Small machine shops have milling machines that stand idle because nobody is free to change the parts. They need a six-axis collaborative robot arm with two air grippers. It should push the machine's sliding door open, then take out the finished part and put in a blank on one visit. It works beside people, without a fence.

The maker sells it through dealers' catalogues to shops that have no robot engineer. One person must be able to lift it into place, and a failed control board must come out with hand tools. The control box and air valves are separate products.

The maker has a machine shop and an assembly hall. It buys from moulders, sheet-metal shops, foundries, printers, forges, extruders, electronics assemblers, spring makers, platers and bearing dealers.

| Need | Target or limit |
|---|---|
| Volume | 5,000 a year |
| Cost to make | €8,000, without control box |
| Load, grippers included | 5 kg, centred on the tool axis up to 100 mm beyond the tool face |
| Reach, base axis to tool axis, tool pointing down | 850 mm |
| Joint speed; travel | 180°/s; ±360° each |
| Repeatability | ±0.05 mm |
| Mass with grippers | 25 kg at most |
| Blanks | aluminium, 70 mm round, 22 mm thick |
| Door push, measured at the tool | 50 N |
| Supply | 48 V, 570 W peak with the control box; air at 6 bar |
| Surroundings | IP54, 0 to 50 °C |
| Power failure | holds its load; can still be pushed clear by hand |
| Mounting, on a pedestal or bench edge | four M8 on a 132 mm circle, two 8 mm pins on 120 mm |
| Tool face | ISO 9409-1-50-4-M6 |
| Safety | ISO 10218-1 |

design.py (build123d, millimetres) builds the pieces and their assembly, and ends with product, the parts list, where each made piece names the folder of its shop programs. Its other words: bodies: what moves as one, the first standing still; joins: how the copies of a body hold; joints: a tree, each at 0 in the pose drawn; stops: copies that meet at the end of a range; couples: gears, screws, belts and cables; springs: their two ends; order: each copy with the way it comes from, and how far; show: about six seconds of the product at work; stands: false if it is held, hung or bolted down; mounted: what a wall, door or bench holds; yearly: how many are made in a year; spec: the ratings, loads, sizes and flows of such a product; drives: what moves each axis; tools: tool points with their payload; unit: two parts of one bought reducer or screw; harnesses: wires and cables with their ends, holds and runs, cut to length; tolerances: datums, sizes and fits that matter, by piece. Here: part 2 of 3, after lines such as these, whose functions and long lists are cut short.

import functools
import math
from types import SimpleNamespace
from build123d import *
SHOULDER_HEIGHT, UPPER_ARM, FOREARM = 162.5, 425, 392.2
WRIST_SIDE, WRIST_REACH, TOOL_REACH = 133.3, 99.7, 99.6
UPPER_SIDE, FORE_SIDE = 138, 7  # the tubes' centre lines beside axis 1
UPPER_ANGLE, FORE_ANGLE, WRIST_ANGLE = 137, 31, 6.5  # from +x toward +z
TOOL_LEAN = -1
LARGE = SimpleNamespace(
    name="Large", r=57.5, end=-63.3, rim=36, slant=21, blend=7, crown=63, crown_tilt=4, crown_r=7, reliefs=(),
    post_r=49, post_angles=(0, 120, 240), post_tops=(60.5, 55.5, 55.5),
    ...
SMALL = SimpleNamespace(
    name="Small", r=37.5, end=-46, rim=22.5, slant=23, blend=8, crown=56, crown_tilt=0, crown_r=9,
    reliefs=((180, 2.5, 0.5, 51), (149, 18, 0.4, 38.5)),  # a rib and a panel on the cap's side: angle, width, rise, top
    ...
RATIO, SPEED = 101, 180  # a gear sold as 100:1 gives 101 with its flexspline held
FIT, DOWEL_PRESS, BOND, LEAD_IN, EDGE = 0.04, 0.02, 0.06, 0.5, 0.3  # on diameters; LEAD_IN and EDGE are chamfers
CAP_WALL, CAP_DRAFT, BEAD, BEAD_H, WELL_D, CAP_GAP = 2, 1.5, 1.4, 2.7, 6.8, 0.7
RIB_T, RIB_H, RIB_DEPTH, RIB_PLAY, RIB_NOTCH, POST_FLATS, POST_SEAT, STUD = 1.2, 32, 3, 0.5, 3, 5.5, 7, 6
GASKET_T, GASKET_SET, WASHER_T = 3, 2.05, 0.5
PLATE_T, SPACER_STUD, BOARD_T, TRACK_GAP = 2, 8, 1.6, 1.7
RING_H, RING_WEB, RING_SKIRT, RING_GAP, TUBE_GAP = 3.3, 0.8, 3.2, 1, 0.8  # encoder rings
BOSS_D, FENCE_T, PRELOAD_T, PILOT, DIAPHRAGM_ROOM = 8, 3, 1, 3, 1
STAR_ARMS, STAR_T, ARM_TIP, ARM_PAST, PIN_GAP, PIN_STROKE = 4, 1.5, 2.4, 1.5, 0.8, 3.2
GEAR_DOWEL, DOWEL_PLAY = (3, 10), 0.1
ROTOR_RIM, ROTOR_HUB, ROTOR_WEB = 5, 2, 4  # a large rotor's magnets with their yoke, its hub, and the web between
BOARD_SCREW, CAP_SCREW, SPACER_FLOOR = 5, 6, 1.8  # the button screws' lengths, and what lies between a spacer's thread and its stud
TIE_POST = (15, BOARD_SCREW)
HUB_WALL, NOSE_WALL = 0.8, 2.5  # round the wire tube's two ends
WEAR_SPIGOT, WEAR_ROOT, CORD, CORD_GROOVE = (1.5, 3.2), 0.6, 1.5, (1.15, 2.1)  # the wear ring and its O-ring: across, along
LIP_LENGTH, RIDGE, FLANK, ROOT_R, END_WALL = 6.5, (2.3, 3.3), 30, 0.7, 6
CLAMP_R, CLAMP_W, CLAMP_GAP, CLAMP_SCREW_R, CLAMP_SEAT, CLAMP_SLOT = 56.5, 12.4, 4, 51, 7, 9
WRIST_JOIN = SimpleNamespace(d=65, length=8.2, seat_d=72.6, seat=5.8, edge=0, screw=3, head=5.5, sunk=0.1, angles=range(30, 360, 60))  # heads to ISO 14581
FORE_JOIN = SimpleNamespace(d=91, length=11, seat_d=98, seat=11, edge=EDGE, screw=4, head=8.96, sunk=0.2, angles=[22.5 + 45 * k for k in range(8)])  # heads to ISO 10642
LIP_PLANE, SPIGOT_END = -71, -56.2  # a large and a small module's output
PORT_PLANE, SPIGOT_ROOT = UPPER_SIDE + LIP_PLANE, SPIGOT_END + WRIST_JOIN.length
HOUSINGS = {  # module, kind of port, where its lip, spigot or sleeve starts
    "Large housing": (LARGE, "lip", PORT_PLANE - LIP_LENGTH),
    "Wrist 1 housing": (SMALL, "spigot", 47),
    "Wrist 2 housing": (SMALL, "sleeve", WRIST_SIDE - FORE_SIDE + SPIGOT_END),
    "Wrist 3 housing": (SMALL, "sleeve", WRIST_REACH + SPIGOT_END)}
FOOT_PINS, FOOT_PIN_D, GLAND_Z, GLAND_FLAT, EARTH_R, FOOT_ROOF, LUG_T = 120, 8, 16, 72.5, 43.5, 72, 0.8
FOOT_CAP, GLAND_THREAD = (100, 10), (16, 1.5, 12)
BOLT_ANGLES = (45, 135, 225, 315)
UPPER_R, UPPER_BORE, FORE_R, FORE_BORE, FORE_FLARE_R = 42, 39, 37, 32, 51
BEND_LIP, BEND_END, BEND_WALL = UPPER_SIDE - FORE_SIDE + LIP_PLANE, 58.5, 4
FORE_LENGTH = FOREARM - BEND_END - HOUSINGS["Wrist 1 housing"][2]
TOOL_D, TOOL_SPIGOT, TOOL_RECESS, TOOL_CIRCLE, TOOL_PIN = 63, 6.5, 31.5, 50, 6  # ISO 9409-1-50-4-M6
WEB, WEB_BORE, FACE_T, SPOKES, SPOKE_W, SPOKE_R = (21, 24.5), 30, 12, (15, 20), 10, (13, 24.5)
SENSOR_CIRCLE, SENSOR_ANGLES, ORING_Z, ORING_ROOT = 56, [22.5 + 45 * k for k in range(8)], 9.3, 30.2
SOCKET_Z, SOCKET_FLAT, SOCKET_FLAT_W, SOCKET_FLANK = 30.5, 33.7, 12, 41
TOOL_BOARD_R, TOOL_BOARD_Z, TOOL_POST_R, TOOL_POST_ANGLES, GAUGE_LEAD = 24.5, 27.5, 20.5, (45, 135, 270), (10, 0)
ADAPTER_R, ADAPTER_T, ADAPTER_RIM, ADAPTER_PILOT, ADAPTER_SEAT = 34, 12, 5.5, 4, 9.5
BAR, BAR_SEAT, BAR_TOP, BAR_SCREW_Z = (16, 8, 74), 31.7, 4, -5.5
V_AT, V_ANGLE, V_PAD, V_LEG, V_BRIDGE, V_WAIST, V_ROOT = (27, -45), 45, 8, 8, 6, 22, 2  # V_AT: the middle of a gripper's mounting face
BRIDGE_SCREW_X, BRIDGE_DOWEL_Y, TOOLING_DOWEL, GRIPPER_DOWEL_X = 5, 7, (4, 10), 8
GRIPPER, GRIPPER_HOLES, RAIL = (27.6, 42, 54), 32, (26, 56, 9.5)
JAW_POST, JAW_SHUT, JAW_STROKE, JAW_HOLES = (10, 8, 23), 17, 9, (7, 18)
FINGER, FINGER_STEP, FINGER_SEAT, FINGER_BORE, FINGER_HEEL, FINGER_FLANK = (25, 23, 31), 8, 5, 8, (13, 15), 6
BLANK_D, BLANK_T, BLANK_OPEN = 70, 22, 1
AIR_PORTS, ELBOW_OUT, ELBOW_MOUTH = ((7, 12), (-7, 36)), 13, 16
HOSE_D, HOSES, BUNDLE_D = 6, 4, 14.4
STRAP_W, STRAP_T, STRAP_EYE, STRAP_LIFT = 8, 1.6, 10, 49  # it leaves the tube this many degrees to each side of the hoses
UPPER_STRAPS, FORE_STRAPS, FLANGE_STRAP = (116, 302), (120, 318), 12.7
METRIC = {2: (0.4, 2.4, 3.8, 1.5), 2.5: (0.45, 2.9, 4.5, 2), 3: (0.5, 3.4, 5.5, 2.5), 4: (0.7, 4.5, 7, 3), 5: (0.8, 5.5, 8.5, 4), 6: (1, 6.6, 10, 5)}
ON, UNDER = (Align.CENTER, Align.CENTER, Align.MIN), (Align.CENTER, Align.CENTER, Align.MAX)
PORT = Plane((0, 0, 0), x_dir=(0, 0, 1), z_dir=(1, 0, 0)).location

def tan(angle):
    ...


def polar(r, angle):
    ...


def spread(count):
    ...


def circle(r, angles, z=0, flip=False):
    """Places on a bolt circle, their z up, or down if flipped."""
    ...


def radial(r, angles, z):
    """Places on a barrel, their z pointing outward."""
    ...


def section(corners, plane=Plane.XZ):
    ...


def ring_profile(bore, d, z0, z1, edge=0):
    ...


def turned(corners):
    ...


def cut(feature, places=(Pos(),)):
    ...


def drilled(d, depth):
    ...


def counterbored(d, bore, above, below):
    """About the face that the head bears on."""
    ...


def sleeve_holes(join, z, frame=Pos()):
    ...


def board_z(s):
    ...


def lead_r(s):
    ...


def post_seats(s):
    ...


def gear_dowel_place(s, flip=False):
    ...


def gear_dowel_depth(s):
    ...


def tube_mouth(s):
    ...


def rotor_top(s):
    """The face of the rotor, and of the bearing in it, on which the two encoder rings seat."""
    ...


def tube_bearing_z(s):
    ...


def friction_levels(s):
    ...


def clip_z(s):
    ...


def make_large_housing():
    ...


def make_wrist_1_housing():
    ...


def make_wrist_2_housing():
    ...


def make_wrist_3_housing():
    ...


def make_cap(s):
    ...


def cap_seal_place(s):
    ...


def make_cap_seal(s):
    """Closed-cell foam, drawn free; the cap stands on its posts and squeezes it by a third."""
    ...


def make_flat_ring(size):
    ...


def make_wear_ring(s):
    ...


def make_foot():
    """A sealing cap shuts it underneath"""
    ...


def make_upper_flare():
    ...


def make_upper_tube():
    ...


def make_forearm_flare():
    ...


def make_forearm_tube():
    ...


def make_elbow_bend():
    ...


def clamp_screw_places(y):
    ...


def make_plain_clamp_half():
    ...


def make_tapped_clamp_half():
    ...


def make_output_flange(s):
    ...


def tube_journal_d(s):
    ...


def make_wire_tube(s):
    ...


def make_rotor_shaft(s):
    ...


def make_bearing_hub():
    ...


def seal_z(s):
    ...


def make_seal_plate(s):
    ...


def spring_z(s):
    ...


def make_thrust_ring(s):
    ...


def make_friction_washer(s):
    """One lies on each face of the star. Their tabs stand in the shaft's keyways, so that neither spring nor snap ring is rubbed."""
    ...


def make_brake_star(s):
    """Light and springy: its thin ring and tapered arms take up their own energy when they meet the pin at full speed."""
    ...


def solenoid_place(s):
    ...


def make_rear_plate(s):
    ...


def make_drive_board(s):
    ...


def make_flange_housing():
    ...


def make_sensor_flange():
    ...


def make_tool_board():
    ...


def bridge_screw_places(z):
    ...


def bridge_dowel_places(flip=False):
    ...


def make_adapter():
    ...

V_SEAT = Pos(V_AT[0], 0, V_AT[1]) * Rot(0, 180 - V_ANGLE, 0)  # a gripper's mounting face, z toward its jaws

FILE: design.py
V_SEATS = [V_SEAT, Rot(0, 0, 180) * V_SEAT]


def pad_corners():
    """Of the pad on +x: the low and high corner of its face, then the high and low corner of its back."""
    half = GRIPPER[0] / 2
    return [tuple((V_SEAT * Pos(x, 0, z)).position)[::2] for x, z in ((half, 0), (-half, 0), (-half, -V_PAD), (half, -V_PAD))]


def bracket_profile():
    """A bridge on two legs, each of which ends in a slanted pad."""
    low, high, back, (x, z) = pad_corners()
    half = [(x, -ADAPTER_T - V_BRIDGE, V_ROOT), (x, z, 1), (*low, 0.5), (*high, 0.5), (*back, 1), (x + V_LEG, z + V_LEG * tan(V_ANGLE), V_ROOT), (x + V_LEG, -ADAPTER_T, 0.5)]
    return half + [(-u, v, r) for u, v, r in half[::-1]]


def bracket_apex():
    """The height at which the planes of the pads' backs meet."""
    x, z = pad_corners()[3]
    return z - x * tan(V_ANGLE)


def gripper_screw_places():
    return [seat * at for seat in V_SEATS for at in circle(GRIPPER_HOLES / 2, (90, 270), -V_PAD, flip=True)]


def gripper_dowel_places():
    return [seat * at for seat in V_SEATS for at in circle(GRIPPER_DOWEL_X, (0, 180))]


def make_gripper_bracket():
    with BuildPart() as bracket:
        extrude(section(bracket_profile()), GRIPPER[1] / 2, both=True)
        apex, reach = bracket_apex(), 60
        for side in (1, -1):  # bridge and legs are narrower than the pads, and leave room for the grippers' screws
            extrude(section([(0, apex), (reach, apex + reach * tan(V_ANGLE)), (-reach, apex + reach * tan(V_ANGLE))], Plane.XZ.offset(side * V_WAIST / 2)),
                    GRIPPER[1], dir=(0, -side, 0), mode=Mode.SUBTRACT)
        cut(drilled(METRIC[5][1], V_PAD), gripper_screw_places())
        cut(drilled(METRIC[5][1], V_BRIDGE), bridge_screw_places(-ADAPTER_T - V_BRIDGE))
        cut(drilled(TOOLING_DOWEL[0] + DOWEL_PRESS, V_BRIDGE), bridge_dowel_places())
        cut(drilled(TOOLING_DOWEL[0] - 0.2, 6.6), gripper_dowel_places())  # drilled, then reamed
        cut(drilled(TOOLING_DOWEL[0] - DOWEL_PRESS, 6), gripper_dowel_places())
    return bracket.part


def make_door_bar():
    with BuildPart() as bar:
        Box(*BAR, align=UNDER)
        cut(drilled(METRIC[6][1], BAR[1]), radial(BAR[1] / 2, [270], BAR_SCREW_Z - BAR_TOP))
    return bar.part


def finger_screw_places():
    return [Pos(0, FINGER_SEAT, z) * Rot(-90, 0, 0) for z in JAW_HOLES]


def finger_profile():
    """Seen across the stroke: its back slopes down to the rail."""
    (_, thick, high), (heel_y, heel_z) = FINGER, FINGER_HEEL
    return [(0, 1), (thick - heel_y, 1, 4), (thick, 1 + heel_z, 16), (thick, 1 + high, 2), (0, 1 + high)]


def make_finger():
    """y = 0 lies on the jaw's outer face, z = 0 on the rail; the step is bored to the blank."""
    wide, thick, high = FINGER
    with BuildPart() as finger:
        extrude(section(finger_profile(), Plane.YZ), wide / 2, both=True)
        with BuildSketch() as plan:
            Rectangle(wide, thick, align=(Align.CENTER, Align.MIN))
            fillet(plan.vertices().group_by(Axis.Y)[-1], FINGER_FLANK)
        extrude(amount=high + 1, mode=Mode.INTERSECT)
        with Locations((0, -JAW_SHUT - BLANK_OPEN, 1 + high - FINGER_STEP)):
            Cylinder(BLANK_D / 2, FINGER_STEP, align=ON, mode=Mode.SUBTRACT)
        cut(counterbored(4, FINGER_BORE, thick, FINGER_SEAT), finger_screw_places())
    return finger.part


# ================================================================ bought parts
def make_cap_screw(d, length):
    _, _, head, key = METRIC[d]
    with BuildPart() as screw:
        revolve(section([(0, -length), (d / 2, -length, -0.12 * d), (d / 2, 0), (head / 2, 0), (head / 2, d, -0.1 * d), (0, d)]), Axis.Z)
        with BuildSketch(Plane.XY.offset(d)):
            RegularPolygon(key / 2, 6, major_radius=False)
        extrude(amount=-0.55 * d, mode=Mode.SUBTRACT)
    return screw.part


def make_countersunk_screw(join, length):
    d, head = join.screw, join.head / 2
    with BuildPart() as screw:
        revolve(section([(0, -length), (d / 2, -length, -0.1 * d), (d / 2, d / 2 - head), (head, 0), (0, 0)]), Axis.Z)
        with BuildSketch():
            RegularPolygon(METRIC[d][3] / 2 - 0.25, 6, major_radius=False)
        extrude(amount=-0.44 * d, mode=Mode.SUBTRACT)
    return screw.part


def make_button_screw(length=BOARD_SCREW, washer=0):
    with BuildPart() as screw:
        head = [(1.5, 0), (2.85, 0), (2.85, 0.25), (2.2, 1.3, 2), (1.2, 1.65), (0, 1.65), (0, -length), (1.5, -length, -0.35)]
        revolve(section([(r, z + washer, *corner) for r, z, *corner in head]), Axis.Z)
        with BuildSketch(Plane.XY.offset(1.65 + washer)):
            RegularPolygon(1, 6, major_radius=False)
        extrude(amount=-1, mode=Mode.SUBTRACT)
        if washer:
            Cylinder(3, washer, align=ON)
    return screw.part


def make_dowel(d, length):
    return turned([(0, 0), (d / 2, 0, -d / 10), (d / 2, length, -d / 10), (0, length)])


def spacer_thread(length):
    return min(length - SPACER_FLOOR, 7)


def make_spacer(length, stud):
    with BuildPart() as post:
        with BuildSketch():
            RegularPolygon(POST_FLATS / 2, 6, major_radius=False, rotation=30)
        extrude(amount=length)
        Cylinder(1.5, stud, align=UNDER)
        with Locations((0, 0, length)):
            Hole(1.5, spacer_thread(length))
    return post.part


def make_foot_cap():
    r, high = FOOT_CAP[0] / 2 + 0.15, FOOT_CAP[1]
    return turned([(0, 0), (r, 0, 1), (r, high, -0.7), (r - 2, high), (r - 2, 2, 1), (0, 2)])


def make_ring(bore, d, height):
    return turned(ring_profile(bore, d, 0, height))


def race_d(size):
    return size[0] + 0.32 * (size[1] - size[0])


def make_bearing_inner(size):
    return turned(ring_profile(size[0], race_d(size), 0, size[2], size[2] / 25))


def make_bearing_outer(size):
    return turned(ring_profile(race_d(size) + 0.1, size[1], 0, size[2], size[2] / 25))


def ball_track(size, gap):
    r, z, rise = race_d(size) / 2 + gap, size[2] / 2, size[2] / 8
    return [(r, z - rise), (r + rise, z), (r, z + rise)]


def make_tube_bearing_inner(size):
    with BuildPart() as ring:
        add(make_bearing_inner(size))
        revolve(section(ball_track(size, 0)), Axis.Z)
    return ring.part


def make_tube_bearing_outer(size):
    with BuildPart() as ring:
        add(make_bearing_outer(size))
        revolve(section(ball_track(size, 0.05)), Axis.Z, mode=Mode.SUBTRACT)
    return ring.part


def roller_track(s, gap):
    r, z = s.race_d / 2 + gap, (s.outer_from + s.shoulder) / 2 - s.brim_t
    return [(r, z - s.brim_t), (r + s.brim_t, z), (r, z + s.brim_t)]


def make_roller_bearing_inner(s):
    z0, z1, bore = s.face + s.spline_t, s.shoulder - 2 * s.brim_t - 1, s.flex_d / 2 + 1.2
    with BuildPart() as ring:
        revolve(section([(bore, z0), (s.race_d / 2, z0), *roller_track(s, 0), (s.race_d / 2, z1), (bore, z1)]), Axis.Z)
        cut(drilled(s.bolt, 3 * s.bolt), circle(s.out_circle / 2, spread(s.out_bolts), z0, flip=True))
    return ring.part


def make_roller_bearing_outer(s):
    z1, bore, r = s.shoulder - 2 * s.brim_t, s.race_d / 2 + 0.03, (s.gear_d - FIT) / 2
    with BuildPart() as ring:
        revolve(section([(r, s.outer_from), (bore, s.outer_from), *roller_track(s, 0.03), (bore, z1), (r, z1)]), Axis.Z)
        with Locations(*circle(s.gear_circle / 2, spread(s.bolts))):
            Hole(METRIC[s.bolt][1] / 2)
    return ring.part


def make_flexspline(s):
    r, cup, back, mouth = (s.gear_d - FIT) / 2, s.flex_d / 2, s.shoulder - s.brim_t, s.face + 0.5
    with BuildPart() as hat:
        revolve(section([(cup - 0.6, mouth), (cup, mouth), (cup, back - 0.6), (s.race_d / 2, back - 0.6), (s.race_d / 2, back - s.brim_t),
                         (r, back - s.brim_t), (r, back, -LEAD_IN), (cup - 0.6, back)]), Axis.Z)
        with Locations(*circle(s.gear_circle / 2, spread(s.bolts))):
            Hole(METRIC[s.bolt][1] / 2)
        with Locations(*gear_dowel_place(s)):
            Hole(GEAR_DOWEL[0] / 2 + DOWEL_PLAY)
    return hat.part


def make_circular_spline(s):
    with BuildPart() as ring:
        revolve(section(ring_profile(s.flex_d + 0.2, s.spline_d - FIT / 2, s.face, s.face + s.spline_t, 0.4)), Axis.Z)
        with Locations(*circle(s.out_circle / 2, spread(s.out_bolts))):
            Hole(METRIC[s.bolt][1] / 2)
    return ring.part


def make_wave_generator(s):
    bore, r, z0, z1 = (s.seat_d - s.press) / 2, s.flex_d / 2 - 0.7, s.face + 0.5, s.face + s.spline_t
    return turned([(bore, z0), (r, z0), (r, z1), (r - 1.2, z1), (r - 1.2, z1 - 1), (0.78 * r, z1 - 1), (0.78 * r, z1), (bore, z1, -0.3)])


def make_stator(s):
    """The block from which its leads come keys it in the housing's slot."""
    (z0, z1), bore, r = s.stack, s.stator_bore / 2, (s.stator_d - BOND) / 2
    a, b = z0 - s.end_turns, z1 + s.end_turns
    with BuildPart() as stator:
        revolve(section([(bore, z0), (bore + 1, z0), (bore + 1, a, 1), (r - 3, a, 1), (r - 3, z0), (r, z0), (r, z1, -0.4), (r - 3, z1), (r - 3, b, 1),
                         (bore + 1, b, 1), (bore + 1, z1), (bore, z1)]), Axis.Z)
        with Locations((lead_r(s) - 3.5, 0, z1 - 1)):
            Box(7, s.lead_d - 1.5, s.end_turns + 1, align=ON)
    return stator.part


def make_rotor(s):
    bore, d, middle = s.seat_d + BOND, s.stator_bore - 1, sum(s.stack) / 2
    with BuildPart() as rotor:
        revolve(section(ring_profile(bore, d, *s.stack, 0.3)), Axis.Z)
        if s is LARGE:
            for z0, z1 in ((s.stack[0], middle - ROTOR_WEB / 2), (middle + ROTOR_WEB / 2, s.stack[1])):
                revolve(section(ring_profile(s.seat_d + 2 * ROTOR_HUB, d - 2 * ROTOR_RIM, z0, z1)), Axis.Z, mode=Mode.SUBTRACT)
    return rotor.part


def make_wave_spring(bore, d, thick, fitted, waves):
    into = thick / 4
    with BuildPart() as wave:
        for phase in range(0, 181, 15):
            z = (fitted + 2 * into - thick) * math.sin(math.radians(phase)) ** 2 - into
            with BuildSketch(Plane(Rot(0, 0, 2 * phase / waves) * Pos((bore + d) / 4, 0, z + thick / 2) * Plane.XZ.location)):
                Rectangle((d - bore) / 2, thick)
        loft()
    with BuildPart() as spring:
        with PolarLocations(0, waves):
            add(wave.part)
    return spring.part


def make_snap_ring(s):
    with BuildPart() as ring:
        with BuildSketch():
            Circle(s.bearing[0] / 2 + 2.2)
            Circle(s.clip[0] / 2, mode=Mode.SUBTRACT)
            with Locations((s.bearing[0] / 2, 0)):
                Rectangle(8, 2, mode=Mode.SUBTRACT)
        extrude(amount=s.clip[1])
    return ring.part


def make_motor_encoder_ring(s):
    bore, eye, track = (s.ring_seat + BOND) / 2, s.tube_bearing[1] / 2 + 0.2, s.track_r[1]
    seat = rotor_top(s)
    skirt, web, top = seat - RING_SKIRT, seat + RING_WEB, seat + RING_H
    return turned([(bore, skirt, -0.3), (bore + 2, skirt), (bore + 2, seat - 0.5), (track + 1.5, seat - 0.5), (track + 1.5, top), (track - 1.5, top),
                   (track - 1.5, web), (eye, web), (eye, seat), (bore, seat)])


def make_output_encoder_ring(s):
    """Its moulded hub slides down the wire tube onto the bearing's inner ring, and is bonded there: the lengths of tube, flange and gear don't place it.
    The hub's lip stands clear of the tube's end, and gives the wires a round mouth."""
    bore, hub, mouth, track = (tube_journal_d(s) + BOND / 2) / 2, s.tube_d / 2 + HUB_WALL, s.tube_bore / 2 - 0.1, s.track_r[0] + 1
    foot, seat, end = race_d(s.tube_bearing) / 2 - 0.1, rotor_top(s), tube_mouth(s)
    low, top = seat + RING_WEB + RING_GAP, seat + RING_H
    return turned([(bore, seat, -0.2), (foot, seat), (foot, low), (track, low), (track, top), (hub, top), (hub, end + 2), (mouth, end + 2, 1.6), (mouth, end), (bore, end)])


def guide_length(s):
    return s.plate_z + PLATE_T - s.star_z - STAR_T - PIN_GAP


def plunger_head(s):
    """Radius, underside and top."""
    return s.pin_d / 2 + 1, s.solenoid[2] - 6, s.solenoid[2] - 2


def solenoid_screw_places(s, z=0):
    return circle(s.solenoid_holes / 2, (90, 270), z, flip=True)


def make_brake_solenoid(s):
    """Its spring and winding are inside. Its hardened nose is the pin's only guide, and reaches through the rear plate to just over the star."""
    bore, (head, low, high) = s.pin_d / 2 + 0.03, plunger_head(s)
    with BuildPart() as body:
        Box(*s.solenoid, align=ON)
        fillet(body.edges().filter_by(Axis.Z), 1)
        revolve(section([(0, 0), (s.guide_d / 2, 0), (s.guide_d / 2, -guide_length(s), -0.3), (0, -guide_length(s))]), Axis.Z)
        revolve(section([(0, -guide_length(s)), (bore, -guide_length(s)), (bore, low - PIN_STROKE), (head + 0.1, low - PIN_STROKE), (head + 0.1, high), (0, high)]),
                Axis.Z, mode=Mode.SUBTRACT)
        with Locations(*solenoid_screw_places(s)):
            Hole(s.solenoid_screw / 2, 5)
    return body.part


def make_brake_pin(s):
    head, low, high = plunger_head(s)
    return turned([(0, -guide_length(s)), (s.pin_d / 2, -guide_length(s), -0.3), (s.pin_d / 2, low), (head, low), (head, high), (0, high)])


def wear_seal_bore(s):
    return s.gear_d - 1


def make_wear_ring_seal(s):
    with BuildPart() as ring:
        Torus((wear_seal_bore(s) + CORD) / 2, CORD / 2)
    return ring.part


def make_grommet(s):
    """It caps the output flange's nose and leaves the bore free for the plugs."""
    mouth, nose = s.tube_bore / 2 - 0.1, s.tube_d / 2 + NOSE_WALL - 0.35
    return turned([(mouth, 0), (mouth, -1.5, 1.2), (nose + 1.4, -1.5, 0.5), (nose + 1.4, 3), (nose, 3, -0.5), (nose, 0)])


def make_gland():
    with BuildPart() as gland:
        revolve(section([(4, -8), (8, -8), (8, 0), (7.6, 0), (7.6, 5.5), (10.6, 5.5), (10.6, 20, 3), (7.6, 25), (4, 25)]), Axis.Z)
        with BuildSketch():
            RegularPolygon(9.5, 6, major_radius=False)
            Circle(4, mode=Mode.SUBTRACT)
        extrude(amount=3.5)
    return gland.part


def make_tool_socket():
    return turned([(0, -5), (4, -5), (4, 0), (5.5, 0), (5.5, 1.5), (5, 1.5), (5, 8, 2), (0, 8)])


def make_sensor_seal():
    with BuildPart() as ring:
        Torus(31, 1)
    return ring.part


def make_gauge_foil():
    with BuildPart() as foil:
        with BuildSketch():
            Rectangle(2 * SPOKE_R[1] - 3, SPOKE_W - 1)
            Rectangle(SPOKE_W - 1, 2 * SPOKE_R[1] - 3)
            Circle(SPOKE_R[0])
        extrude(amount=0.3)
    return foil.part


def air_port_places():
    return [Pos(x, GRIPPER[1] / 2, z) * Rot(-90, 0, 0) for x, z in AIR_PORTS]


def jaw_guide(play):
    """The tee that runs in the rail, seen along the stroke; z = 0 is the rail's face."""
    half = [(7 + play, -6.5 - play), (7 + play, -3 + play), (5 + play, -3 + play), (5 + play, 0.5)]
    return half + [(-x, z) for x, z in half[::-1]]


def make_gripper_body():
    wide, long, high = GRIPPER
    with BuildPart() as body:
        Box(*GRIPPER, align=ON)
        chamfer(body.edges().filter_by(Axis.Z), 1.5)
        with Locations((0, -long / 2), (0, long / 2), (-wide / 2, -9), (wide / 2, 9)):  # grooves for position switches
            Box(4, 4, high, align=ON, mode=Mode.SUBTRACT)
        with Locations((0, -long / 2, high), (0, long / 2, high)):
            Box(9, 6, 11, align=UNDER, mode=Mode.SUBTRACT)
        cut(drilled(3.4, 5), [Pos(x, -long / 2, 41) * Rot(90, 0, 0) for x in (-9, 9)])  # side mounting holes
        cut(drilled(5, wide), [Pos(wide / 2, y, 24) * Rot(0, 90, 0) for y in (-15, 15)])
        with Locations((0, 0, high)):
            Box(*RAIL, align=ON)
        for side in (0, 180):
            start = Rot(0, 0, side) * Pos(0, 0, high + RAIL[2]) * Plane.XZ.offset(JAW_SHUT - 15).location
            extrude(section(jaw_guide(0.03), Plane(start)), 18 + JAW_STROKE, mode=Mode.SUBTRACT)
        with Locations((0, 0, high + RAIL[2] - 6.4)):
            Box(9, 2 * (JAW_SHUT + JAW_STROKE), 2.8, align=UNDER, mode=Mode.SUBTRACT)
        cut(drilled(5, 10), circle(GRIPPER_HOLES / 2, (90, 270), flip=True))
        cut(drilled(TOOLING_DOWEL[0] + FIT, 6), circle(GRIPPER_DOWEL_X, (0, 180), flip=True))
        cut(drilled(5, 6), air_port_places())
    return body.part


def make_gripper_jaw():
    with BuildPart() as jaw:
        extrude(section(jaw_guide(0), Plane.XZ.offset(-3)), 18)
        rack = [(0, -6.5), (-15, -6.5), (-15, -7.2), (-37, -7.2), (-37, -9), (0, -9)]
        extrude(section(rack, Plane.YZ.offset(2.3)), 1.8, both=True)
        with Locations((0, -JAW_POST[1] / 2)):
            Box(*JAW_POST, align=ON)
        cut(drilled(4, JAW_POST[1]), [Pos(0, 0, z) * Rot(-90, 0, 0) for z in JAW_HOLES])
    return jaw.part


def make_air_fitting():
    """Push-in elbow, M5 to 6 mm hose; the hose leaves along +y."""
    with BuildPart() as elbow:
        Cylinder(2.5, 4, align=UNDER)
        with BuildSketch():
            RegularPolygon(4, 6, major_radius=False)
        extrude(amount=4)
        Cylinder(3.8, ELBOW_OUT, align=ON)
        add(Pos(0, 0, ELBOW_OUT) * Rot(-90, 0, 0) * turned([(0, -5.5), (5.7, -5.5, 3), (5.7, ELBOW_MOUTH - 3), (4, ELBOW_MOUTH - 3), (4, ELBOW_MOUTH - 1.5),
                                                             (5.4, ELBOW_MOUTH - 1.5), (5.4, ELBOW_MOUTH), (0, ELBOW_MOUTH)]))
        cut(drilled(2.5, ELBOW_OUT + 4), [Pos(0, 0, -4) * Rot(180, 0, 0)])
        cut(drilled(4, ELBOW_MOUTH + 2), [Pos(0, ELBOW_MOUTH, ELBOW_OUT) * Rot(-90, 0, 0)])
    return elbow.part


def make_blank():
    return turned([(0, 0), (BLANK_D / 2, 0, -LEAD_IN), (BLANK_D / 2, BLANK_T, -LEAD_IN), (0, BLANK_T)])


def hose_seat(r):
    """Height, width and radius of what lies under a strap on a tube of radius r: the hoses side by side on the upper arm, and in a bundle beyond."""
    high, wide = (STRAP_EYE, HOSES * HOSE_D) if r == UPPER_R else (BUNDLE_D, BUNDLE_D)
    return high, wide, r + high / 2 + 1


def make_strap(r, buckle_angle):
    high, wide, seat = hose_seat(r)
    with BuildPart() as strap:
        with BuildSketch():
            Circle(r + STRAP_T)
            top, flat = seat + high / 2 + STRAP_T, wide / 2 - high / 3
            Polygon((0, 0), polar(r + 1, -STRAP_LIFT), (top - STRAP_T, -wide / 2), (top, -flat), (top, flat), (top - STRAP_T, wide / 2), polar(r + 1, STRAP_LIFT), align=None)
            with Locations(Rot(0, 0, buckle_angle) * Pos(r + 3.5, 0)):
                RectangleRounded(6, 12, 1.5)
            Circle(r, mode=Mode.SUBTRACT)
            with Locations((seat, 0)):
                if wide > high:
                    SlotOverall(wide, high, rotation=90, mode=Mode.SUBTRACT)
                else:
                    Circle(high / 2, mode=Mode.SUBTRACT)
        extrude(amount=STRAP_W / 2, both=True)
    return strap.part


# ================================================================ where everything stands
def heading(angle):
    x, z = polar(1, angle)
    return Vector(x, 0, z)


def frame(origin, x, z):
    return Plane(origin, x_dir=x, z_dir=z).location


SIDE, UP = Vector(0, 1, 0), Vector(0, 0, 1)
ALONG_UPPER, ALONG_FORE, ALONG_WRIST = heading(UPPER_ANGLE), heading(FORE_ANGLE), heading(WRIST_ANGLE)
ALONG_TOOL = (heading(WRIST_ANGLE - 90) + SIDE * tan(TOOL_LEAN)).normalized()
AT_BASE = UP * SHOULDER_HEIGHT
AT_SHOULDER = AT_BASE + SIDE * UPPER_SIDE
AT_ELBOW = AT_SHOULDER + ALONG_UPPER * UPPER_ARM
AT_BEND = AT_ELBOW + SIDE * (FORE_SIDE - UPPER_SIDE)
AT_WRIST_1 = AT_BEND + ALONG_FORE * FOREARM
AT_WRIST_2 = AT_WRIST_1 + SIDE * (WRIST_SIDE - FORE_SIDE)
AT_WRIST_3 = AT_WRIST_2 + ALONG_WRIST * WRIST_REACH

SIZES = [LARGE] * 3 + [SMALL] * 3
CASE = [frame(AT_BASE, SIDE, UP), frame(AT_SHOULDER, ALONG_UPPER, SIDE), frame(AT_ELBOW, -ALONG_UPPER, SIDE),  # each module's housing
        frame(AT_WRIST_1, -ALONG_FORE, -SIDE), frame(AT_WRIST_2, -SIDE, -ALONG_WRIST), frame(AT_WRIST_3, -ALONG_WRIST, -ALONG_TOOL)]
OUT = [Pos(AT_BASE), frame(AT_SHOULDER, UP, SIDE), frame(AT_ELBOW, ALONG_FORE, SIDE),  # and its output
       frame(AT_WRIST_1, -ALONG_WRIST, -SIDE), frame(AT_WRIST_2, -ALONG_TOOL, -ALONG_WRIST), CASE[5] * Rot(0, 0, 180)]
BEND = frame(AT_BEND, ALONG_FORE, SIDE)
TOOL = OUT[5] * Pos(0, 0, -TOOL_REACH)
CLAMPS = [at * Rot(0, 0, turn) for at, turn in ((OUT[0] * Pos(0, 0, LIP_PLANE), 90), (OUT[1] * Pos(0, 0, LIP_PLANE), 0), (CASE[1] * PORT * Pos(0, 0, PORT_PLANE), 0),
                                                (CASE[2] * PORT * Pos(0, 0, PORT_PLANE), 0), (CASE[2] * Pos(0, 0, LIP_PLANE), 0))]
# A screwed seam's frame stands on the floor of its sleeve.
FORE_SEAM = BEND * PORT * Pos(0, 0, BEND_END)
WRIST_SEAMS = [FORE_SEAM * Pos(0, 0, FORE_LENGTH - WRIST_JOIN.length), *[at * Pos(0, 0, SPIGOT_END) for at in OUT[3:]]]
WRIST_BANDS = [CASE[3] * PORT * Pos(0, 0, HOUSINGS["Wrist 1 housing"][2]), *[at * Pos(0, 0, SPIGOT_ROOT - WRIST_JOIN.seat) for at in OUT[3:]]]
COLLARS = [at * PORT * Pos(0, 0, PORT_PLANE) for at in CASE[1:3]]
SOLENOIDS = [at * Pos(0, 0, s.plate_z + PLATE_T) * solenoid_place(s) for at, s in zip(CASE, SIZES)]
POSTS = [(at * seat, h) for at, s in zip(CASE, SIZES) for seat, h in zip(post_seats(s), s.posts)]
SPACERS = [at * Rot(0, 0, a) * Pos(s.boss_r, 0, s.plate_z + PLATE_T) for at, s in zip(CASE, SIZES) for a in s.boss_angles]
BOARD_FIXINGS = [at * Pos(0, 0, SIZES[k // 4].spacer + BOARD_T) for k, at in enumerate(SPACERS)]
TOOL_BOARD_FIXINGS = [TOOL * Rot(0, 0, a) * Pos(TOOL_POST_R, 0, TOOL_BOARD_Z + BOARD_T) for a in TOOL_POST_ANGLES]
TIED = (0, 4, 8)  # on the large boards, as on the tool board, one fixing is a post for the leads' ties
TIE_POSTS = [*[BOARD_FIXINGS[k] for k in TIED], TOOL_BOARD_FIXINGS[2]]
GRIPPERS = [TOOL * V_SEATS[0], TOOL * V_SEATS[1] * Rot(0, 0, 180)]
OPENINGS = (0, BLANK_OPEN)
JAWS = [at * Rot(0, 0, side) * Pos(0, JAW_SHUT + gap, GRIPPER[2] + RAIL[2]) for at, gap in zip(GRIPPERS, OPENINGS) for side in (0, 180)]
BLANK_Z = GRIPPER[2] + RAIL[2] + 1 + FINGER[2] - FINGER_STEP
FITTINGS = [at * port * Rot(0, 0, swivel) for at, turn in zip(GRIPPERS, (20, -20)) for port, swivel in zip(air_port_places(), (turn, 0))]
STRAPS = [*[CASE[1] * PORT * Pos(0, 0, z) * Rot(0, 0, -100) for z in UPPER_STRAPS], *[BEND * PORT * Pos(0, 0, z) * Rot(0, 0, 75) for z in FORE_STRAPS],
          TOOL * Pos(0, 0, FLANGE_STRAP) * Rot(180, 0, 0) * Rot(0, 0, -90)]
GLAND, = radial(GLAND_FLAT, [180], GLAND_Z)
EARTH, = circle(EARTH_R, [90], FOOT_ROOF, flip=True)
SOCKET = TOOL * radial(SOCKET_FLAT, [180], SOCKET_Z)[0]


def each(frames, *places):
    return [at * place for at in frames for place in places or [Pos()]]


def bearing_places(s):
    return Pos(0, 0, s.bearing_z), Pos(0, 0, s.face - s.bearing[2])


def gear_screw_places(s):
    return circle(s.gear_circle / 2, spread(s.bolts), s.outer_from, flip=True)


def output_screw_places(s):
    return circle(s.out_circle / 2, spread(s.out_bolts), s.face - s.flange_t, flip=True)


def seam_screw_places(join):
    return [at * Pos(0, 0, -join.sunk) for at in sleeve_holes(join, 0)]


def placed(piece, places):
    return [at * piece for at in places]


if __name__ == "__main__":
    ARM, ARM_OUT, WRIST, WRIST_OUT = CASE[:3], OUT[:3], CASE[3:], OUT[3:]
    assembly = Compound(children=[
        Pos() * make_foot(),  # Foot-1
        Pos(0, 0, 0.5) * make_foot_cap(),  # Foot sealing cap-1
        GLAND * make_gland(),  # Cable gland-1
        EARTH * Pos(0, 0, LUG_T) * make_ring(4.3, 8, WASHER_T),  # Earth washer-1

        EARTH * Pos(0, 0, LUG_T + WASHER_T) * make_cap_screw(4, 8),  # Earth screw-1
        COLLARS[0] * make_upper_tube(),  # Upper tube-1
        *placed(make_upper_flare(), COLLARS),  # Upper flare
        BEND * make_elbow_bend(),  # Elbow bend-1
        FORE_SEAM * make_forearm_flare(),  # Forearm flare-1
        FORE_SEAM * make_forearm_tube(),  # Forearm tube-1
        *placed(make_large_housing(), ARM),  # Large housing
        CASE[3] * make_wrist_1_housing(),  # Wrist 1 housing-1
        CASE[4] * make_wrist_2_housing(),  # Wrist 2 housing-1
        CASE[5] * make_wrist_3_housing(),  # Wrist 3 housing-1
        *placed(make_plain_clamp_half(), CLAMPS),  # Plain clamp half
        *placed(make_tapped_clamp_half(), CLAMPS),  # Tapped clamp half
        *placed(make_cap_screw(5, 20), each(CLAMPS, *clamp_screw_places(CLAMP_SEAT))),  # Clamp screw
        *placed(make_countersunk_screw(FORE_JOIN, 10), each([FORE_SEAM], *seam_screw_places(FORE_JOIN))),  # Forearm screw, thread lock
        *placed(make_countersunk_screw(WRIST_JOIN, 10), each(WRIST_SEAMS, *seam_screw_places(WRIST_JOIN))),  # Wrist screw, thread lock
        *placed(make_flat_ring("Large"), each(CLAMPS, Pos(0, 0, -LIP_LENGTH))),  # Large flat ring
        FORE_SEAM * make_flat_ring("Forearm"),  # Forearm flat ring-1
        *placed(make_flat_ring("Small"), WRIST_BANDS),  # Small flat ring
        *placed(make_output_flange(LARGE), ARM_OUT),  # Large output flange
        *placed(make_wire_tube(LARGE), ARM_OUT),  # Large wire tube
        *placed(make_grommet(LARGE), each(ARM_OUT, Pos(0, 0, LARGE.nose))),  # Large grommet
        *placed(make_cap_screw(LARGE.bolt, LARGE.out_bolt), each(ARM_OUT, *output_screw_places(LARGE))),  # Large output screw
        *placed(make_circular_spline(LARGE), ARM_OUT),  # Large circular spline
        *placed(make_roller_bearing_inner(LARGE), ARM_OUT),  # Large roller bearing inner
        *placed(make_roller_bearing_outer(LARGE), ARM),  # Large roller bearing outer
        *placed(make_flexspline(LARGE), ARM),  # Large flexspline
        *placed(make_wave_generator(LARGE), ARM),  # Large wave generator
        *placed(make_cap_screw(LARGE.bolt, LARGE.gear_bolt), each(ARM, *gear_screw_places(LARGE))),  # Large gear screw
        *placed(make_seal_plate(LARGE), ARM),  # Large seal plate
        *placed(make_ring(*LARGE.seal), each(ARM, Pos(0, 0, seal_z(LARGE)))),  # Large shaft seal
        *placed(make_rotor_shaft(LARGE), ARM),  # Large rotor shaft
        *placed(make_tube_bearing_inner(LARGE.tube_bearing), each(ARM_OUT, Pos(0, 0, tube_bearing_z(LARGE)))),  # Large tube bearing inner
        *placed(make_tube_bearing_outer(LARGE.tube_bearing), each(ARM, Pos(0, 0, tube_bearing_z(LARGE)))),  # Large tube bearing outer
        *placed(make_bearing_inner(LARGE.bearing), each(ARM, *bearing_places(LARGE))),  # Large bearing inner
        *placed(make_bearing_outer(LARGE.bearing), each(ARM, *bearing_places(LARGE))),  # Large bearing outer
        *placed(make_wave_spring(*LARGE.preload, PRELOAD_T, 3), each(ARM_OUT, bearing_places(LARGE)[1] * Pos(0, 0, -PRELOAD_T))),  # Large preload washer
        *placed(make_stator(LARGE), ARM),  # Large stator
        *placed(make_rotor(LARGE), ARM),  # Large rotor
        *placed(make_thrust_ring(LARGE), ARM),  # Large thrust ring
        *placed(make_wave_spring(*LARGE.spring, 3), each(ARM, Pos(0, 0, spring_z(LARGE)))),  # Large wave spring
        *placed(make_friction_washer(LARGE), each(ARM, *[Pos(0, 0, z) for z in friction_levels(LARGE)])),  # Large friction washer
        *placed(make_brake_star(LARGE), each(ARM, Pos(0, 0, LARGE.star_z) * Rot(0, 0, LARGE.solenoid_angle + 180 / STAR_ARMS))),  # Large brake star
        *placed(make_snap_ring(LARGE), each(ARM, Pos(0, 0, clip_z(LARGE)))),  # Large snap ring
        *placed(make_motor_encoder_ring(LARGE), ARM),  # Large motor encoder ring
        *placed(make_output_encoder_ring(LARGE), ARM_OUT),  # Large output encoder ring
        *placed(make_rear_plate(LARGE), each(ARM, Pos(0, 0, LARGE.plate_z))),  # Large rear plate
        *placed(make_brake_solenoid(LARGE), SOLENOIDS[:3]),  # Large brake solenoid
        *placed(make_brake_pin(LARGE), SOLENOIDS[:3]),  # Large brake pin
        *placed(make_button_screw(), each(SOLENOIDS[:3], *solenoid_screw_places(LARGE, -PLATE_T))),  # Large solenoid screw
        *placed(make_dowel(*LARGE.board_dowel), each(ARM, *circle(LARGE.boss_r, LARGE.dowel_angles, LARGE.plate_z - 6))),  # Large board dowel
        *placed(make_spacer(LARGE.spacer, SPACER_STUD), SPACERS[:12]),  # Large board spacer
        *placed(make_drive_board(LARGE), each(ARM, Pos(0, 0, board_z(LARGE)))),  # Large drive board
        *placed(make_wear_ring(LARGE), each(ARM, Pos(0, 0, LARGE.end))),  # Large wear ring
        *placed(make_wear_ring_seal(LARGE), each(ARM, Pos(0, 0, LARGE.end + CORD_GROOVE[1] - CORD / 2 - 0.1))),  # Large wear ring seal
        *placed(make_cap_seal(LARGE), each(ARM, cap_seal_place(LARGE))),  # Large cap seal
        *placed(make_cap(LARGE), ARM),  # Large cap
        *placed(make_output_flange(SMALL), WRIST_OUT),  # Small output flange
        *placed(make_wire_tube(SMALL), WRIST_OUT),  # Small wire tube
        *placed(make_grommet(SMALL), each(WRIST_OUT, Pos(0, 0, SMALL.nose))),  # Small grommet
        *placed(make_cap_screw(SMALL.bolt, SMALL.out_bolt), each(WRIST_OUT, *output_screw_places(SMALL))),  # Small output screw
        *placed(make_circular_spline(SMALL), WRIST_OUT),  # Small circular spline
        *placed(make_roller_bearing_inner(SMALL), WRIST_OUT),  # Small roller bearing inner
        *placed(make_roller_bearing_outer(SMALL), WRIST),  # Small roller bearing outer
        *placed(make_flexspline(SMALL), WRIST),  # Small flexspline
        *placed(make_wave_generator(SMALL), WRIST),  # Small wave generator
        *placed(make_cap_screw(SMALL.bolt, SMALL.gear_bolt), each(WRIST, *gear_screw_places(SMALL))),  # Small gear screw
        *placed(make_seal_plate(SMALL), WRIST),  # Small seal plate
        *placed(make_ring(*SMALL.seal), each(WRIST, Pos(0, 0, seal_z(SMALL)))),  # Small shaft seal
        *placed(make_rotor_shaft(SMALL), WRIST),  # Small rotor shaft
        *placed(make_bearing_hub(), WRIST),  # Small bearing hub
        *placed(make_tube_bearing_inner(SMALL.tube_bearing), each(WRIST_OUT, Pos(0, 0, tube_bearing_z(SMALL)))),  # Small tube bearing inner
        *placed(make_tube_bearing_outer(SMALL.tube_bearing), each(WRIST, Pos(0, 0, tube_bearing_z(SMALL)))),  # Small tube bearing outer
        *placed(make_bearing_inner(SMALL.bearing), each(WRIST, *bearing_places(SMALL))),  # Small bearing inner
        *placed(make_bearing_outer(SMALL.bearing), each(WRIST, *bearing_places(SMALL))),  # Small bearing outer
        *placed(make_wave_spring(*SMALL.preload, PRELOAD_T, 3), each(WRIST_OUT, bearing_places(SMALL)[1] * Pos(0, 0, -PRELOAD_T))),  # Small preload washer
        *placed(make_stator(SMALL), WRIST),  # Small stator
        *placed(make_rotor(SMALL), WRIST),  # Small rotor
        *placed(make_thrust_ring(SMALL), WRIST),  # Small thrust ring
        *placed(make_wave_spring(*SMALL.spring, 3), each(WRIST, Pos(0, 0, spring_z(SMALL)))),  # Small wave spring
        *placed(make_friction_washer(SMALL), each(WRIST, *[Pos(0, 0, z) for z in friction_levels(SMALL)])),  # Small friction washer
        *placed(make_brake_star(SMALL), each(WRIST, Pos(0, 0, SMALL.star_z) * Rot(0, 0, SMALL.solenoid_angle + 180 / STAR_ARMS))),  # Small brake star
        *placed(make_snap_ring(SMALL), each(WRIST, Pos(0, 0, clip_z(SMALL)))),  # Small snap ring
        *placed(make_motor_encoder_ring(SMALL), WRIST),  # Small motor encoder ring
        *placed(make_output_encoder_ring(SMALL), WRIST_OUT),  # Small output encoder ring
        *placed(make_rear_plate(SMALL), each(WRIST, Pos(0, 0, SMALL.plate_z))),  # Small rear plate
        *placed(make_brake_solenoid(SMALL), SOLENOIDS[3:]),  # Small brake solenoid
        *placed(make_brake_pin(SMALL), SOLENOIDS[3:]),  # Small brake pin
        *placed(make_cap_screw(SMALL.solenoid_screw, 5), each(SOLENOIDS[3:], *solenoid_screw_places(SMALL, -PLATE_T))),  # Small solenoid screw
        *placed(make_dowel(*SMALL.board_dowel), each(WRIST, *circle(SMALL.boss_r, SMALL.dowel_angles, SMALL.plate_z - 6))),  # Small board dowel
        *placed(make_spacer(SMALL.spacer, SPACER_STUD), SPACERS[12:]),  # Small board spacer
        *placed(make_drive_board(SMALL), each(WRIST, Pos(0, 0, board_z(SMALL)))),  # Small drive board
        *placed(make_wear_ring(SMALL), each(WRIST, Pos(0, 0, SMALL.end))),  # Small wear ring
        *placed(make_wear_ring_seal(SMALL), each(WRIST, Pos(0, 0, SMALL.end + CORD_GROOVE[1] - CORD / 2 - 0.1))),  # Small wear ring seal
        *placed(make_cap_seal(SMALL), each(WRIST, cap_seal_place(SMALL))),  # Small cap seal
        *placed(make_cap(SMALL), WRIST),  # Small cap
        *placed(make_dowel(*GEAR_DOWEL), [at * gear_dowel_place(s)[0] * Pos(0, 0, gear_dowel_depth(s) - GEAR_DOWEL[1]) for at, s in zip(CASE, SIZES)]),  # Gear dowel
        *placed(make_button_screw(), [at for k, at in enumerate(BOARD_FIXINGS) if k not in TIED]),  # Board screw
        *placed(make_spacer(10, STUD), [at for at, h in POSTS if h == 10]),  # Cap post 10
        *placed(make_spacer(40, STUD), [at for at, h in POSTS if h == 40]),  # Cap post 40
        *placed(make_button_screw(CAP_SCREW, WASHER_T), [at * Pos(0, 0, h + CAP_WALL) for at, h in POSTS]),  # Cap screw
        TOOL * make_flange_housing(),  # Flange housing-1
        TOOL * make_sensor_flange(),  # Sensor flange-1
        TOOL * Pos(0, 0, ORING_Z) * make_sensor_seal(),  # Sensor seal-1
        TOOL * Pos(0, 0, SPOKES[1]) * make_gauge_foil(),  # Gauge foil-1
        *placed(make_cap_screw(3, 8), each([TOOL], *circle(SENSOR_CIRCLE / 2, SENSOR_ANGLES, WEB[1]))),  # Sensor screw
        TOOL * Pos(0, 0, TOOL_BOARD_Z) * make_tool_board(),  # Tool board-1
        *placed(make_ring(3.2, 6, TOOL_BOARD_Z - WEB[1]), each([TOOL], *circle(TOOL_POST_R, TOOL_POST_ANGLES, WEB[1]))),  # Tool board spacer
        *placed(make_cap_screw(3, 8), TOOL_BOARD_FIXINGS[:2]),  # Tool board screw
        *placed(make_spacer(*TIE_POST), TIE_POSTS[:3]),  # Tie post
        TIE_POSTS[3] * make_spacer(TIE_POST[0], SPACER_STUD),  # Tool tie post-1
        SOCKET * make_tool_socket(),  # Tool socket-1
        TOOL * make_adapter(),  # Adapter-1
        TOOL * Pos(-TOOL_CIRCLE / 2, 0, -6) * make_dowel(TOOL_PIN, 12),  # Adapter dowel-1
        *placed(make_dowel(*TOOLING_DOWEL), each(each([TOOL], *bridge_dowel_places()), Pos(0, 0, -TOOLING_DOWEL[1] / 2))),  # Bracket dowel
        *placed(make_dowel(*TOOLING_DOWEL), each(each([TOOL], *gripper_dowel_places()), Pos(0, 0, -TOOLING_DOWEL[1] / 2))),  # Gripper dowel
        *placed(make_cap_screw(6, 16), each([TOOL], *circle(TOOL_CIRCLE / 2, BOLT_ANGLES, -ADAPTER_SEAT, flip=True), *radial(BAR_SEAT + BAR[1], [270], BAR_SCREW_Z))),  # Adapter screw
        TOOL * Pos(0, -BAR_SEAT - BAR[1] / 2, BAR_TOP) * make_door_bar(),  # Door bar-1
        TOOL * make_gripper_bracket(),  # Gripper bracket-1
        *placed(make_cap_screw(5, 16), each([TOOL], *bridge_screw_places(-ADAPTER_T - V_BRIDGE))),  # Bracket screw
        *placed(make_gripper_body(), GRIPPERS),  # Gripper body
        *placed(make_cap_screw(5, 16), each([TOOL], *gripper_screw_places())),  # Gripper screw
        *placed(make_gripper_jaw(), JAWS),  # Gripper jaw
        *placed(make_finger(), JAWS),  # Finger
        *placed(make_cap_screw(4, 12), each(JAWS, *finger_screw_places())),  # Finger screw
        *placed(make_air_fitting(), FITTINGS),  # Air fitting
        GRIPPERS[1] * Pos(0, 0, BLANK_Z) * make_blank(),  # Blank-1
        *placed(make_strap(UPPER_R, 45), STRAPS[:2]),  # Upper arm strap
        *placed(make_strap(FORE_R, 75), STRAPS[2:4]),  # Forearm strap
        STRAPS[4] * make_strap(SMALL.r, 55),  # Flange strap-1
    ])


# ================================================================ the product
AXES = ["base", "shoulder", "elbow", "wrist 1", "wrist 2", "wrist 3"]
LINKS = ["foot", "shoulder link", "upper arm", "forearm", "wrist link 1", "wrist link 2", "tool flange"]
CASE_LINK, OUT_LINK = (1, 2, 2, 3, 4, 5), (0, 1, 3, 4, 5, 6)  # the first two modules stand on their outputs
CLAMP_LINK = (0, 1, 2, 2, 3)
HOUSING_COPIES = ["Large housing-1", "Large housing-2", "Large housing-3", "Wrist 1 housing-1", "Wrist 2 housing-1", "Wrist 3 housing-1"]
CLAMPED = [("Foot-1", "Large output flange-1"), ("Large housing-1", "Large output flange-2"), ("Large housing-2", "Upper flare-1"),
           ("Upper flare-2", "Large housing-3"), ("Large output flange-3", "Elbow bend-1")]
GEAR_PARTS = ("flexspline", "roller bearing outer", "roller bearing inner", "circular spline", "wave generator")
GREY, BLUE, BRIGHT, BLACK = "#858385 paint", "#a9cbe6 plastic", "aluminium", "black anodised"
WROUGHT, CAST = "aluminium 6061-T6", "aluminium A356"  # the castings are heat treated to T6 before they are machined


def point(at, x=0, y=0, z=0):
    return [round(v, 3) for v in (at * Pos(x, y, z)).position]


def way(at, x=0, y=0, z=0):
    return [round(v, 6) for v in (at * Pos(x, y, z)).position - at.position]


def copies(piece, count, group=0):
    return [f"{piece}-{group * count + k + 1}" for k in range(count)]


def of(i, piece, count=1):
    """The copies of a piece in module i."""
    return copies(f"{SIZES[i].name} {piece}", count, i % 3)


def one(i, piece):
    return of(i, piece)[0]


def bearing_hubs(i):
    return of(i, "bearing hub") if SIZES[i] is SMALL else []


def post_copies(i):
    heights = [h for _, h in POSTS]
    return [f"Cap post {heights[k]}-{heights[:k + 1].count(heights[k])}" for k in range(3 * i, 3 * i + 3)]


def board_fixings(i):
    return [f"Tie post-{i + 1}" if k in TIED else f"Board screw-{k + 1 - sum(t < k for t in TIED)}" for k in range(4 * i, 4 * i + 4)]


def made(material, finish, *names):
    return {name: {"folder": name.lower().replace(" ", "_"), "material": material, "finish": finish} for name in names}


def threads(d, places, depth, male=False, pitch=None):
    return [{"male": male, "d": d, "pitch": pitch or METRIC[d][0], "from": point(at), "to": point(at, z=-depth)} for at in places]


def put(names, at=None, x=0, y=0, z=0, travel=40):
    return {"put": [names] if isinstance(names, str) else names, **({"from": way(at, x, y, z), "travel": travel} if at else {})}


def module_pieces(s):
    n, large = s.name, s is LARGE
    gear = f"strain wave reducer size {s.gear}, ratio {RATIO}, high-torque grade, hollow hat type with crossed roller bearing"  # 140 and 14 N m on average, 369 and 70 for a moment
    motor = f"frameless servo motor {s.stator_d} x {s.stack[1] - s.stack[0]:g}, 48 V, {s.motor} N m"
    bearing = "ball bearing 6806-2RS, 30 x 42 x 7" if large else "BEARING 6803"
    tube_bearing = "thin-section ball bearing {}, {} x {} x {}".format("ET2520ZZ" if large else "6701ZZ", *s.tube_bearing)
    solenoid = f"brake solenoid 12 V 2 W, pull type, with its hardened {s.pin_d} mm locking pin, guide nose and return spring"
    return {
        **made(WROUGHT, BRIGHT, f"{n} output flange", f"{n} seal plate"), **made(WROUGHT, "grey anodised", f"{n} wire tube"), **made("steel C45", "steel", f"{n} rotor shaft", f"{n} thrust ring"),
        **made("spring steel", "blackened steel", f"{n} brake star"), **made("phosphor bronze", "bronze", f"{n} friction washer"), **made("galvanised steel DX51D", "zinc steel", f"{n} rear plate"),
        **made("FR4", "green", f"{n} drive board"), **made("PC-ABS", BLUE, f"{n} cap"), **made("acetal (POM)", "#d8d8d4 plastic", f"{n} wear ring"),
        **made("rubber NBR", "black rubber", f"{n} flat ring"), **made("foam", "black rubber", f"{n} cap seal"),  # closed-cell EPDM sponge
        **{f"{n} {part}": {"bought": gear, "material": "alloy steel 42CrMo4", "finish": "steel", "grams": grams}
           for part, grams in zip(GEAR_PARTS, (115, 380, 370, 180, 150) if large else (38, 150, 110, 45, 32))},
        f"{n} roller bearing inner": {"bought": gear, "material": "bearing steel 100Cr6", "finish": "steel", "grams": 370 if large else 110,
                                      "threads": threads(s.bolt, circle(s.out_circle / 2, spread(s.out_bolts), s.face + s.spline_t, flip=True), 3 * s.bolt)},
        f"{n} stator": {"bought": motor, "finish": "copper", "grams": 485 if large else 165},
        f"{n} rotor": {"bought": motor, "finish": "steel", "grams": 190 if large else 42},
        f"{n} bearing inner": {"bought": bearing, **({"finish": "steel", "grams": 9} if large else {})},
        f"{n} bearing outer": {"bought": bearing, **({"finish": "steel", "grams": 17} if large else {})},
        f"{n} preload washer": {"bought": "wave washer {} x {} x {}, free height 2.2".format(*s.preload), "material": "spring steel", "finish": "blackened steel", "flexible": True},
        f"{n} shaft seal": {"bought": "radial shaft seal {} x {} x {}".format(*s.seal), "material": "rubber NBR", "finish": "black rubber"},
        f"{n} wave spring": {"bought": "wave spring {} x {} x {}, fitted height {}".format(*s.spring) + f" at {s.spring_force} N, free height {s.spring_free}", "material": "spring steel", "finish": "steel", "flexible": True},
        f"{n} snap ring": {"bought": f"circlip DIN 471 {s.bearing[0]} x {s.clip[1]}", "material": "spring steel", "finish": "blackened steel", "flexible": True},
        f"{n} motor encoder ring": {"bought": f"magnetic encoder ring on a steel hub, bore {s.ring_seat}", "finish": "blackened steel", "grams": 22 if large else 11},
        f"{n} output encoder ring": {"bought": f"magnetic absolute encoder ring on a moulded hub, bore {s.tube_bearing[0]}", "finish": "black plastic", "grams": 5 if large else 3},
        **{f"{n} tube bearing {ring}": {"bought": tube_bearing, "material": "bearing steel 100Cr6", "finish": "steel", "grams": grams}
           for ring, grams in zip(("inner", "outer"), (1.4, 2.6) if large else (1, 2.1))},
        f"{n} brake solenoid": {"bought": solenoid, "finish": "zinc steel", "grams": 30 if large else 16, "threads": threads(s.solenoid_screw, solenoid_screw_places(s), 5)},
        f"{n} brake pin": {"bought": solenoid, "finish": "steel", "grams": 5.6 if large else 2.5},
        f"{n} solenoid screw": {"bought": f"ISO7380 M3x{BOARD_SCREW}" if large else "ISO4762 M2x5"},
        f"{n} wear ring seal": {"bought": f"ORING {wear_seal_bore(s)}x{CORD}"},
        f"{n} grommet": {"bought": f"push-on edge grommet for a {s.tube_d + 2 * NOSE_WALL:g} mm tube end", "material": "rubber NBR", "finish": "black rubber"}}


def all_pieces():
    gripper = "parallel gripper with pneumatic cylinder, bore 20, stroke 18, 6 bar, jaws synchronised by rack and pinion"
    # Screws in metal are set with medium thread lock, except the earth screw and the cap screws. Clamp screws take 4 N m; gear and output screws are class 12.9, at 4.5 N m for M4 and 2 for M3.
    screws = {"Earth screw": "ISO4762 M4x8", "Clamp screw": "ISO4762 M5x20", "Forearm screw, thread lock": "ISO10642 M4x10",
              "Board screw": f"ISO7380 M3x{BOARD_SCREW}", "Sensor screw": "ISO4762 M3x8", "Tool board screw": "ISO4762 M3x8",
              "Adapter screw": "ISO4762 M6x16", "Bracket screw": "ISO4762 M5x16", "Gripper screw": "ISO4762 M5x16", "Finger screw": "ISO4762 M4x12",
              **{f"{s.name} {use} screw": f"ISO4762 M{s.bolt}x{length}" for s in (LARGE, SMALL) for use, length in (("gear", s.gear_bolt), ("output", s.out_bolt))}}
    dowels = {"Adapter": (TOOL_PIN, 12), "Gear": GEAR_DOWEL, "Large board": LARGE.board_dowel, "Small board": SMALL.board_dowel, "Bracket": TOOLING_DOWEL, "Gripper": TOOLING_DOWEL}
    standard = {**screws, **{f"{use} dowel": "ISO2338 {}x{}".format(*size) for use, size in dowels.items()}, "Sensor seal": "ORING 60x2"}
    spacers = {"Cap post 10": (10, STUD), "Cap post 40": (40, STUD), "Tie post": TIE_POST, "Tool tie post": (TIE_POST[0], SPACER_STUD),
               **{f"{s.name} board spacer": (s.spacer, SPACER_STUD) for s in (LARGE, SMALL)}}
    return {
        **made(CAST, GREY, *HOUSINGS, "Elbow bend"),
        **made(WROUGHT, BRIGHT, "Foot", "Upper tube", "Upper flare", "Forearm tube", "Forearm flare", "Plain clamp half", "Tapped clamp half", "Flange housing", "Adapter"),
        **made("aluminium 7075-T6", BRIGHT, "Sensor flange"), **made(WROUGHT, BLACK, "Gripper bracket", "Door bar", "Finger"),
        **made("rubber NBR", "black rubber", "Forearm flat ring"), **made("FR4", "green", "Tool board"), **made("steel C45", "steel", "Small bearing hub"),
        **module_pieces(LARGE), **module_pieces(SMALL), **{name: {"bought": size} for name, size in standard.items()},
        **{name: {"bought": f"steel hexagon spacer M3 x {h}, male {stud} long and female {spacer_thread(h):g} deep", "material": "free-cutting steel 11SMnPb30", "finish": "zinc steel",
                  "threads": threads(3, [Pos()], stud, male=True) + threads(3, [Pos(0, 0, h)], spacer_thread(h))} for name, (h, stud) in spacers.items()},
        "Wrist screw, thread lock": {"bought": "hexalobular countersunk screw ISO 14581 M3 x 10, T10, class 8.8", "material": "bolt steel 23MnB4", "finish": "zinc steel",
                                     "threads": threads(3, [Pos(0, 0, -1.5)], 8.5, male=True)},
        "Cap screw": {"bought": f"button head screw M3 x {CAP_SCREW} with captive nylon sealing washer", "material": "stainless steel 304", "finish": "steel", "threads": threads(3, [Pos()], CAP_SCREW - WASHER_T, male=True)},
        "Cable gland": {"bought": "EMC cable gland M16 x 1.5 with screen contact, IP68", "material": "brass C360", "finish": "nickel", "threads": threads(GLAND_THREAD[0], [Pos()], 8, True, GLAND_THREAD[1])},
        "Foot sealing cap": {"bought": "rubber-covered sealing end cap {} x {}".format(*FOOT_CAP), "material": "rubber NBR", "finish": "black rubber", "grams": 85},
        "Gauge foil": {"bought": "strain gauge foil, six full bridges of 1000 ohms and a thermistor, with leads", "finish": "#b9772e plastic", "grams": 1},
        "Earth washer": {"bought": "serrated lock washer DIN 6798 A 4.3", "material": "spring steel", "finish": "zinc steel"},
        "Tool board spacer": {"bought": "spacer 3.2 x 6 x 3", "material": "brass C360", "finish": "nickel"},
        "Tool socket": {"bought": "M8 panel socket, 8 pins, with leads and dust cap", "finish": "nickel", "grams": 7, "threads": threads(8, [Pos()], 5, male=True, pitch=0.5)},
        "Gripper body": {"bought": gripper, "finish": BRIGHT, "grams": 230, "threads": threads(5, circle(GRIPPER_HOLES / 2, (90, 270), flip=True), 10) + threads(5, air_port_places(), 6)},
        "Gripper jaw": {"bought": gripper, "finish": "steel", "grams": 22, "threads": threads(4, [Pos(0, 0, z) * Rot(-90, 0, 0) for z in JAW_HOLES], JAW_POST[1])},
        "Air fitting": {"bought": "push-in elbow fitting M5 for 6 mm hose", "finish": "#e4e2e0 plastic", "grams": 5, "threads": threads(5, [Pos()], 4, male=True)},
        "Blank": {"bought": f"sawn aluminium blank {BLANK_D} x {BLANK_T}", "material": WROUGHT, "finish": BRIGHT, "prop": True},
        **{name: {"bought": f"hose strap with buckle for four 6 mm hoses on a {2 * r:g} mm tube", "material": "TPE", "finish": "black plastic"}
           for name, r in (("Upper arm strap", UPPER_R), ("Forearm strap", FORE_R), ("Flange strap", SMALL.r))}}


def all_bodies():
    links = [["Foot-1", "Foot sealing cap-1", "Cable gland-1", "Earth washer-1", "Earth screw-1"], [], ["Upper tube-1", *copies("Upper flare", 2), *copies("Upper arm strap", 2)],
             ["Elbow bend-1", "Forearm flare-1", "Forearm tube-1", "Forearm flat ring-1", *copies("Forearm screw, thread lock", 8), *copies("Forearm strap", 2)], [], [],
             ["Flange housing-1", "Sensor flange-1", "Sensor seal-1", "Gauge foil-1", *copies("Sensor screw", 8), "Tool board-1", *copies("Tool board spacer", 3),
              *copies("Tool board screw", 2), "Tool tie post-1", "Tool socket-1", "Adapter-1", "Adapter dowel-1", *copies("Bracket dowel", 2), *copies("Gripper dowel", 4),
              *copies("Adapter screw", 5), "Door bar-1", "Gripper bracket-1",
              *copies("Bracket screw", 2), *copies("Gripper body", 2), *copies("Gripper screw", 4), *copies("Air fitting", 4), "Flange strap-1"]]
    inner = {}
    for i, s in enumerate(SIZES):
        rear, front = of(i, "bearing outer", 2)
        links[CASE_LINK[i]] += [
            HOUSING_COPIES[i], rear, one(i, "brake solenoid"), *of(i, "gear screw", s.bolts), *post_copies(i),
            *[one(i, p) for p in ("stator", "seal plate", "shaft seal", "flexspline", "roller bearing outer", "wear ring", "wear ring seal", "rear plate", "drive board", "cap seal", "cap")],
            *of(i, "solenoid screw", 2), *of(i, "board spacer", 4), *board_fixings(i), *of(i, "board dowel", 2), f"Gear dowel-{i + 1}", *copies("Cap screw", 3, i)]
        links[OUT_LINK[i]] += [front, *of(i, "output screw", s.out_bolts),
                               *[one(i, p) for p in ("output flange", "wire tube", "tube bearing inner", "grommet", "preload washer", "circular spline", "roller bearing inner", "output encoder ring")]]
        inner[f"{AXES[i]} rotor"] = [*[one(i, p) for p in ("rotor shaft", "tube bearing outer", "rotor", "wave generator", "thrust ring", "wave spring", "snap ring", "motor encoder ring")],
                                     *of(i, "bearing inner", 2), *of(i, "friction washer", 2), *bearing_hubs(i)]
        inner[f"{AXES[i]} brake star"] = [one(i, "brake star")]
        inner[f"{AXES[i]} brake pin"] = [one(i, "brake pin")]
    for k, link in enumerate(CLAMP_LINK):
        links[link] += [f"Plain clamp half-{k + 1}", f"Tapped clamp half-{k + 1}", f"Large flat ring-{k + 1}", *copies("Clamp screw", 2, k)]
    for k in range(4):
        links[3 + k] += [f"Small flat ring-{k + 1}", *copies("Wrist screw, thread lock", 6, k)]
        inner[f"jaw {k + 1}"] = [f"Gripper jaw-{k + 1}", f"Finger-{k + 1}", *copies("Finger screw", 2, k)]
    return {**dict(zip(LINKS, links)), **inner, "blank": ["Blank-1"]}
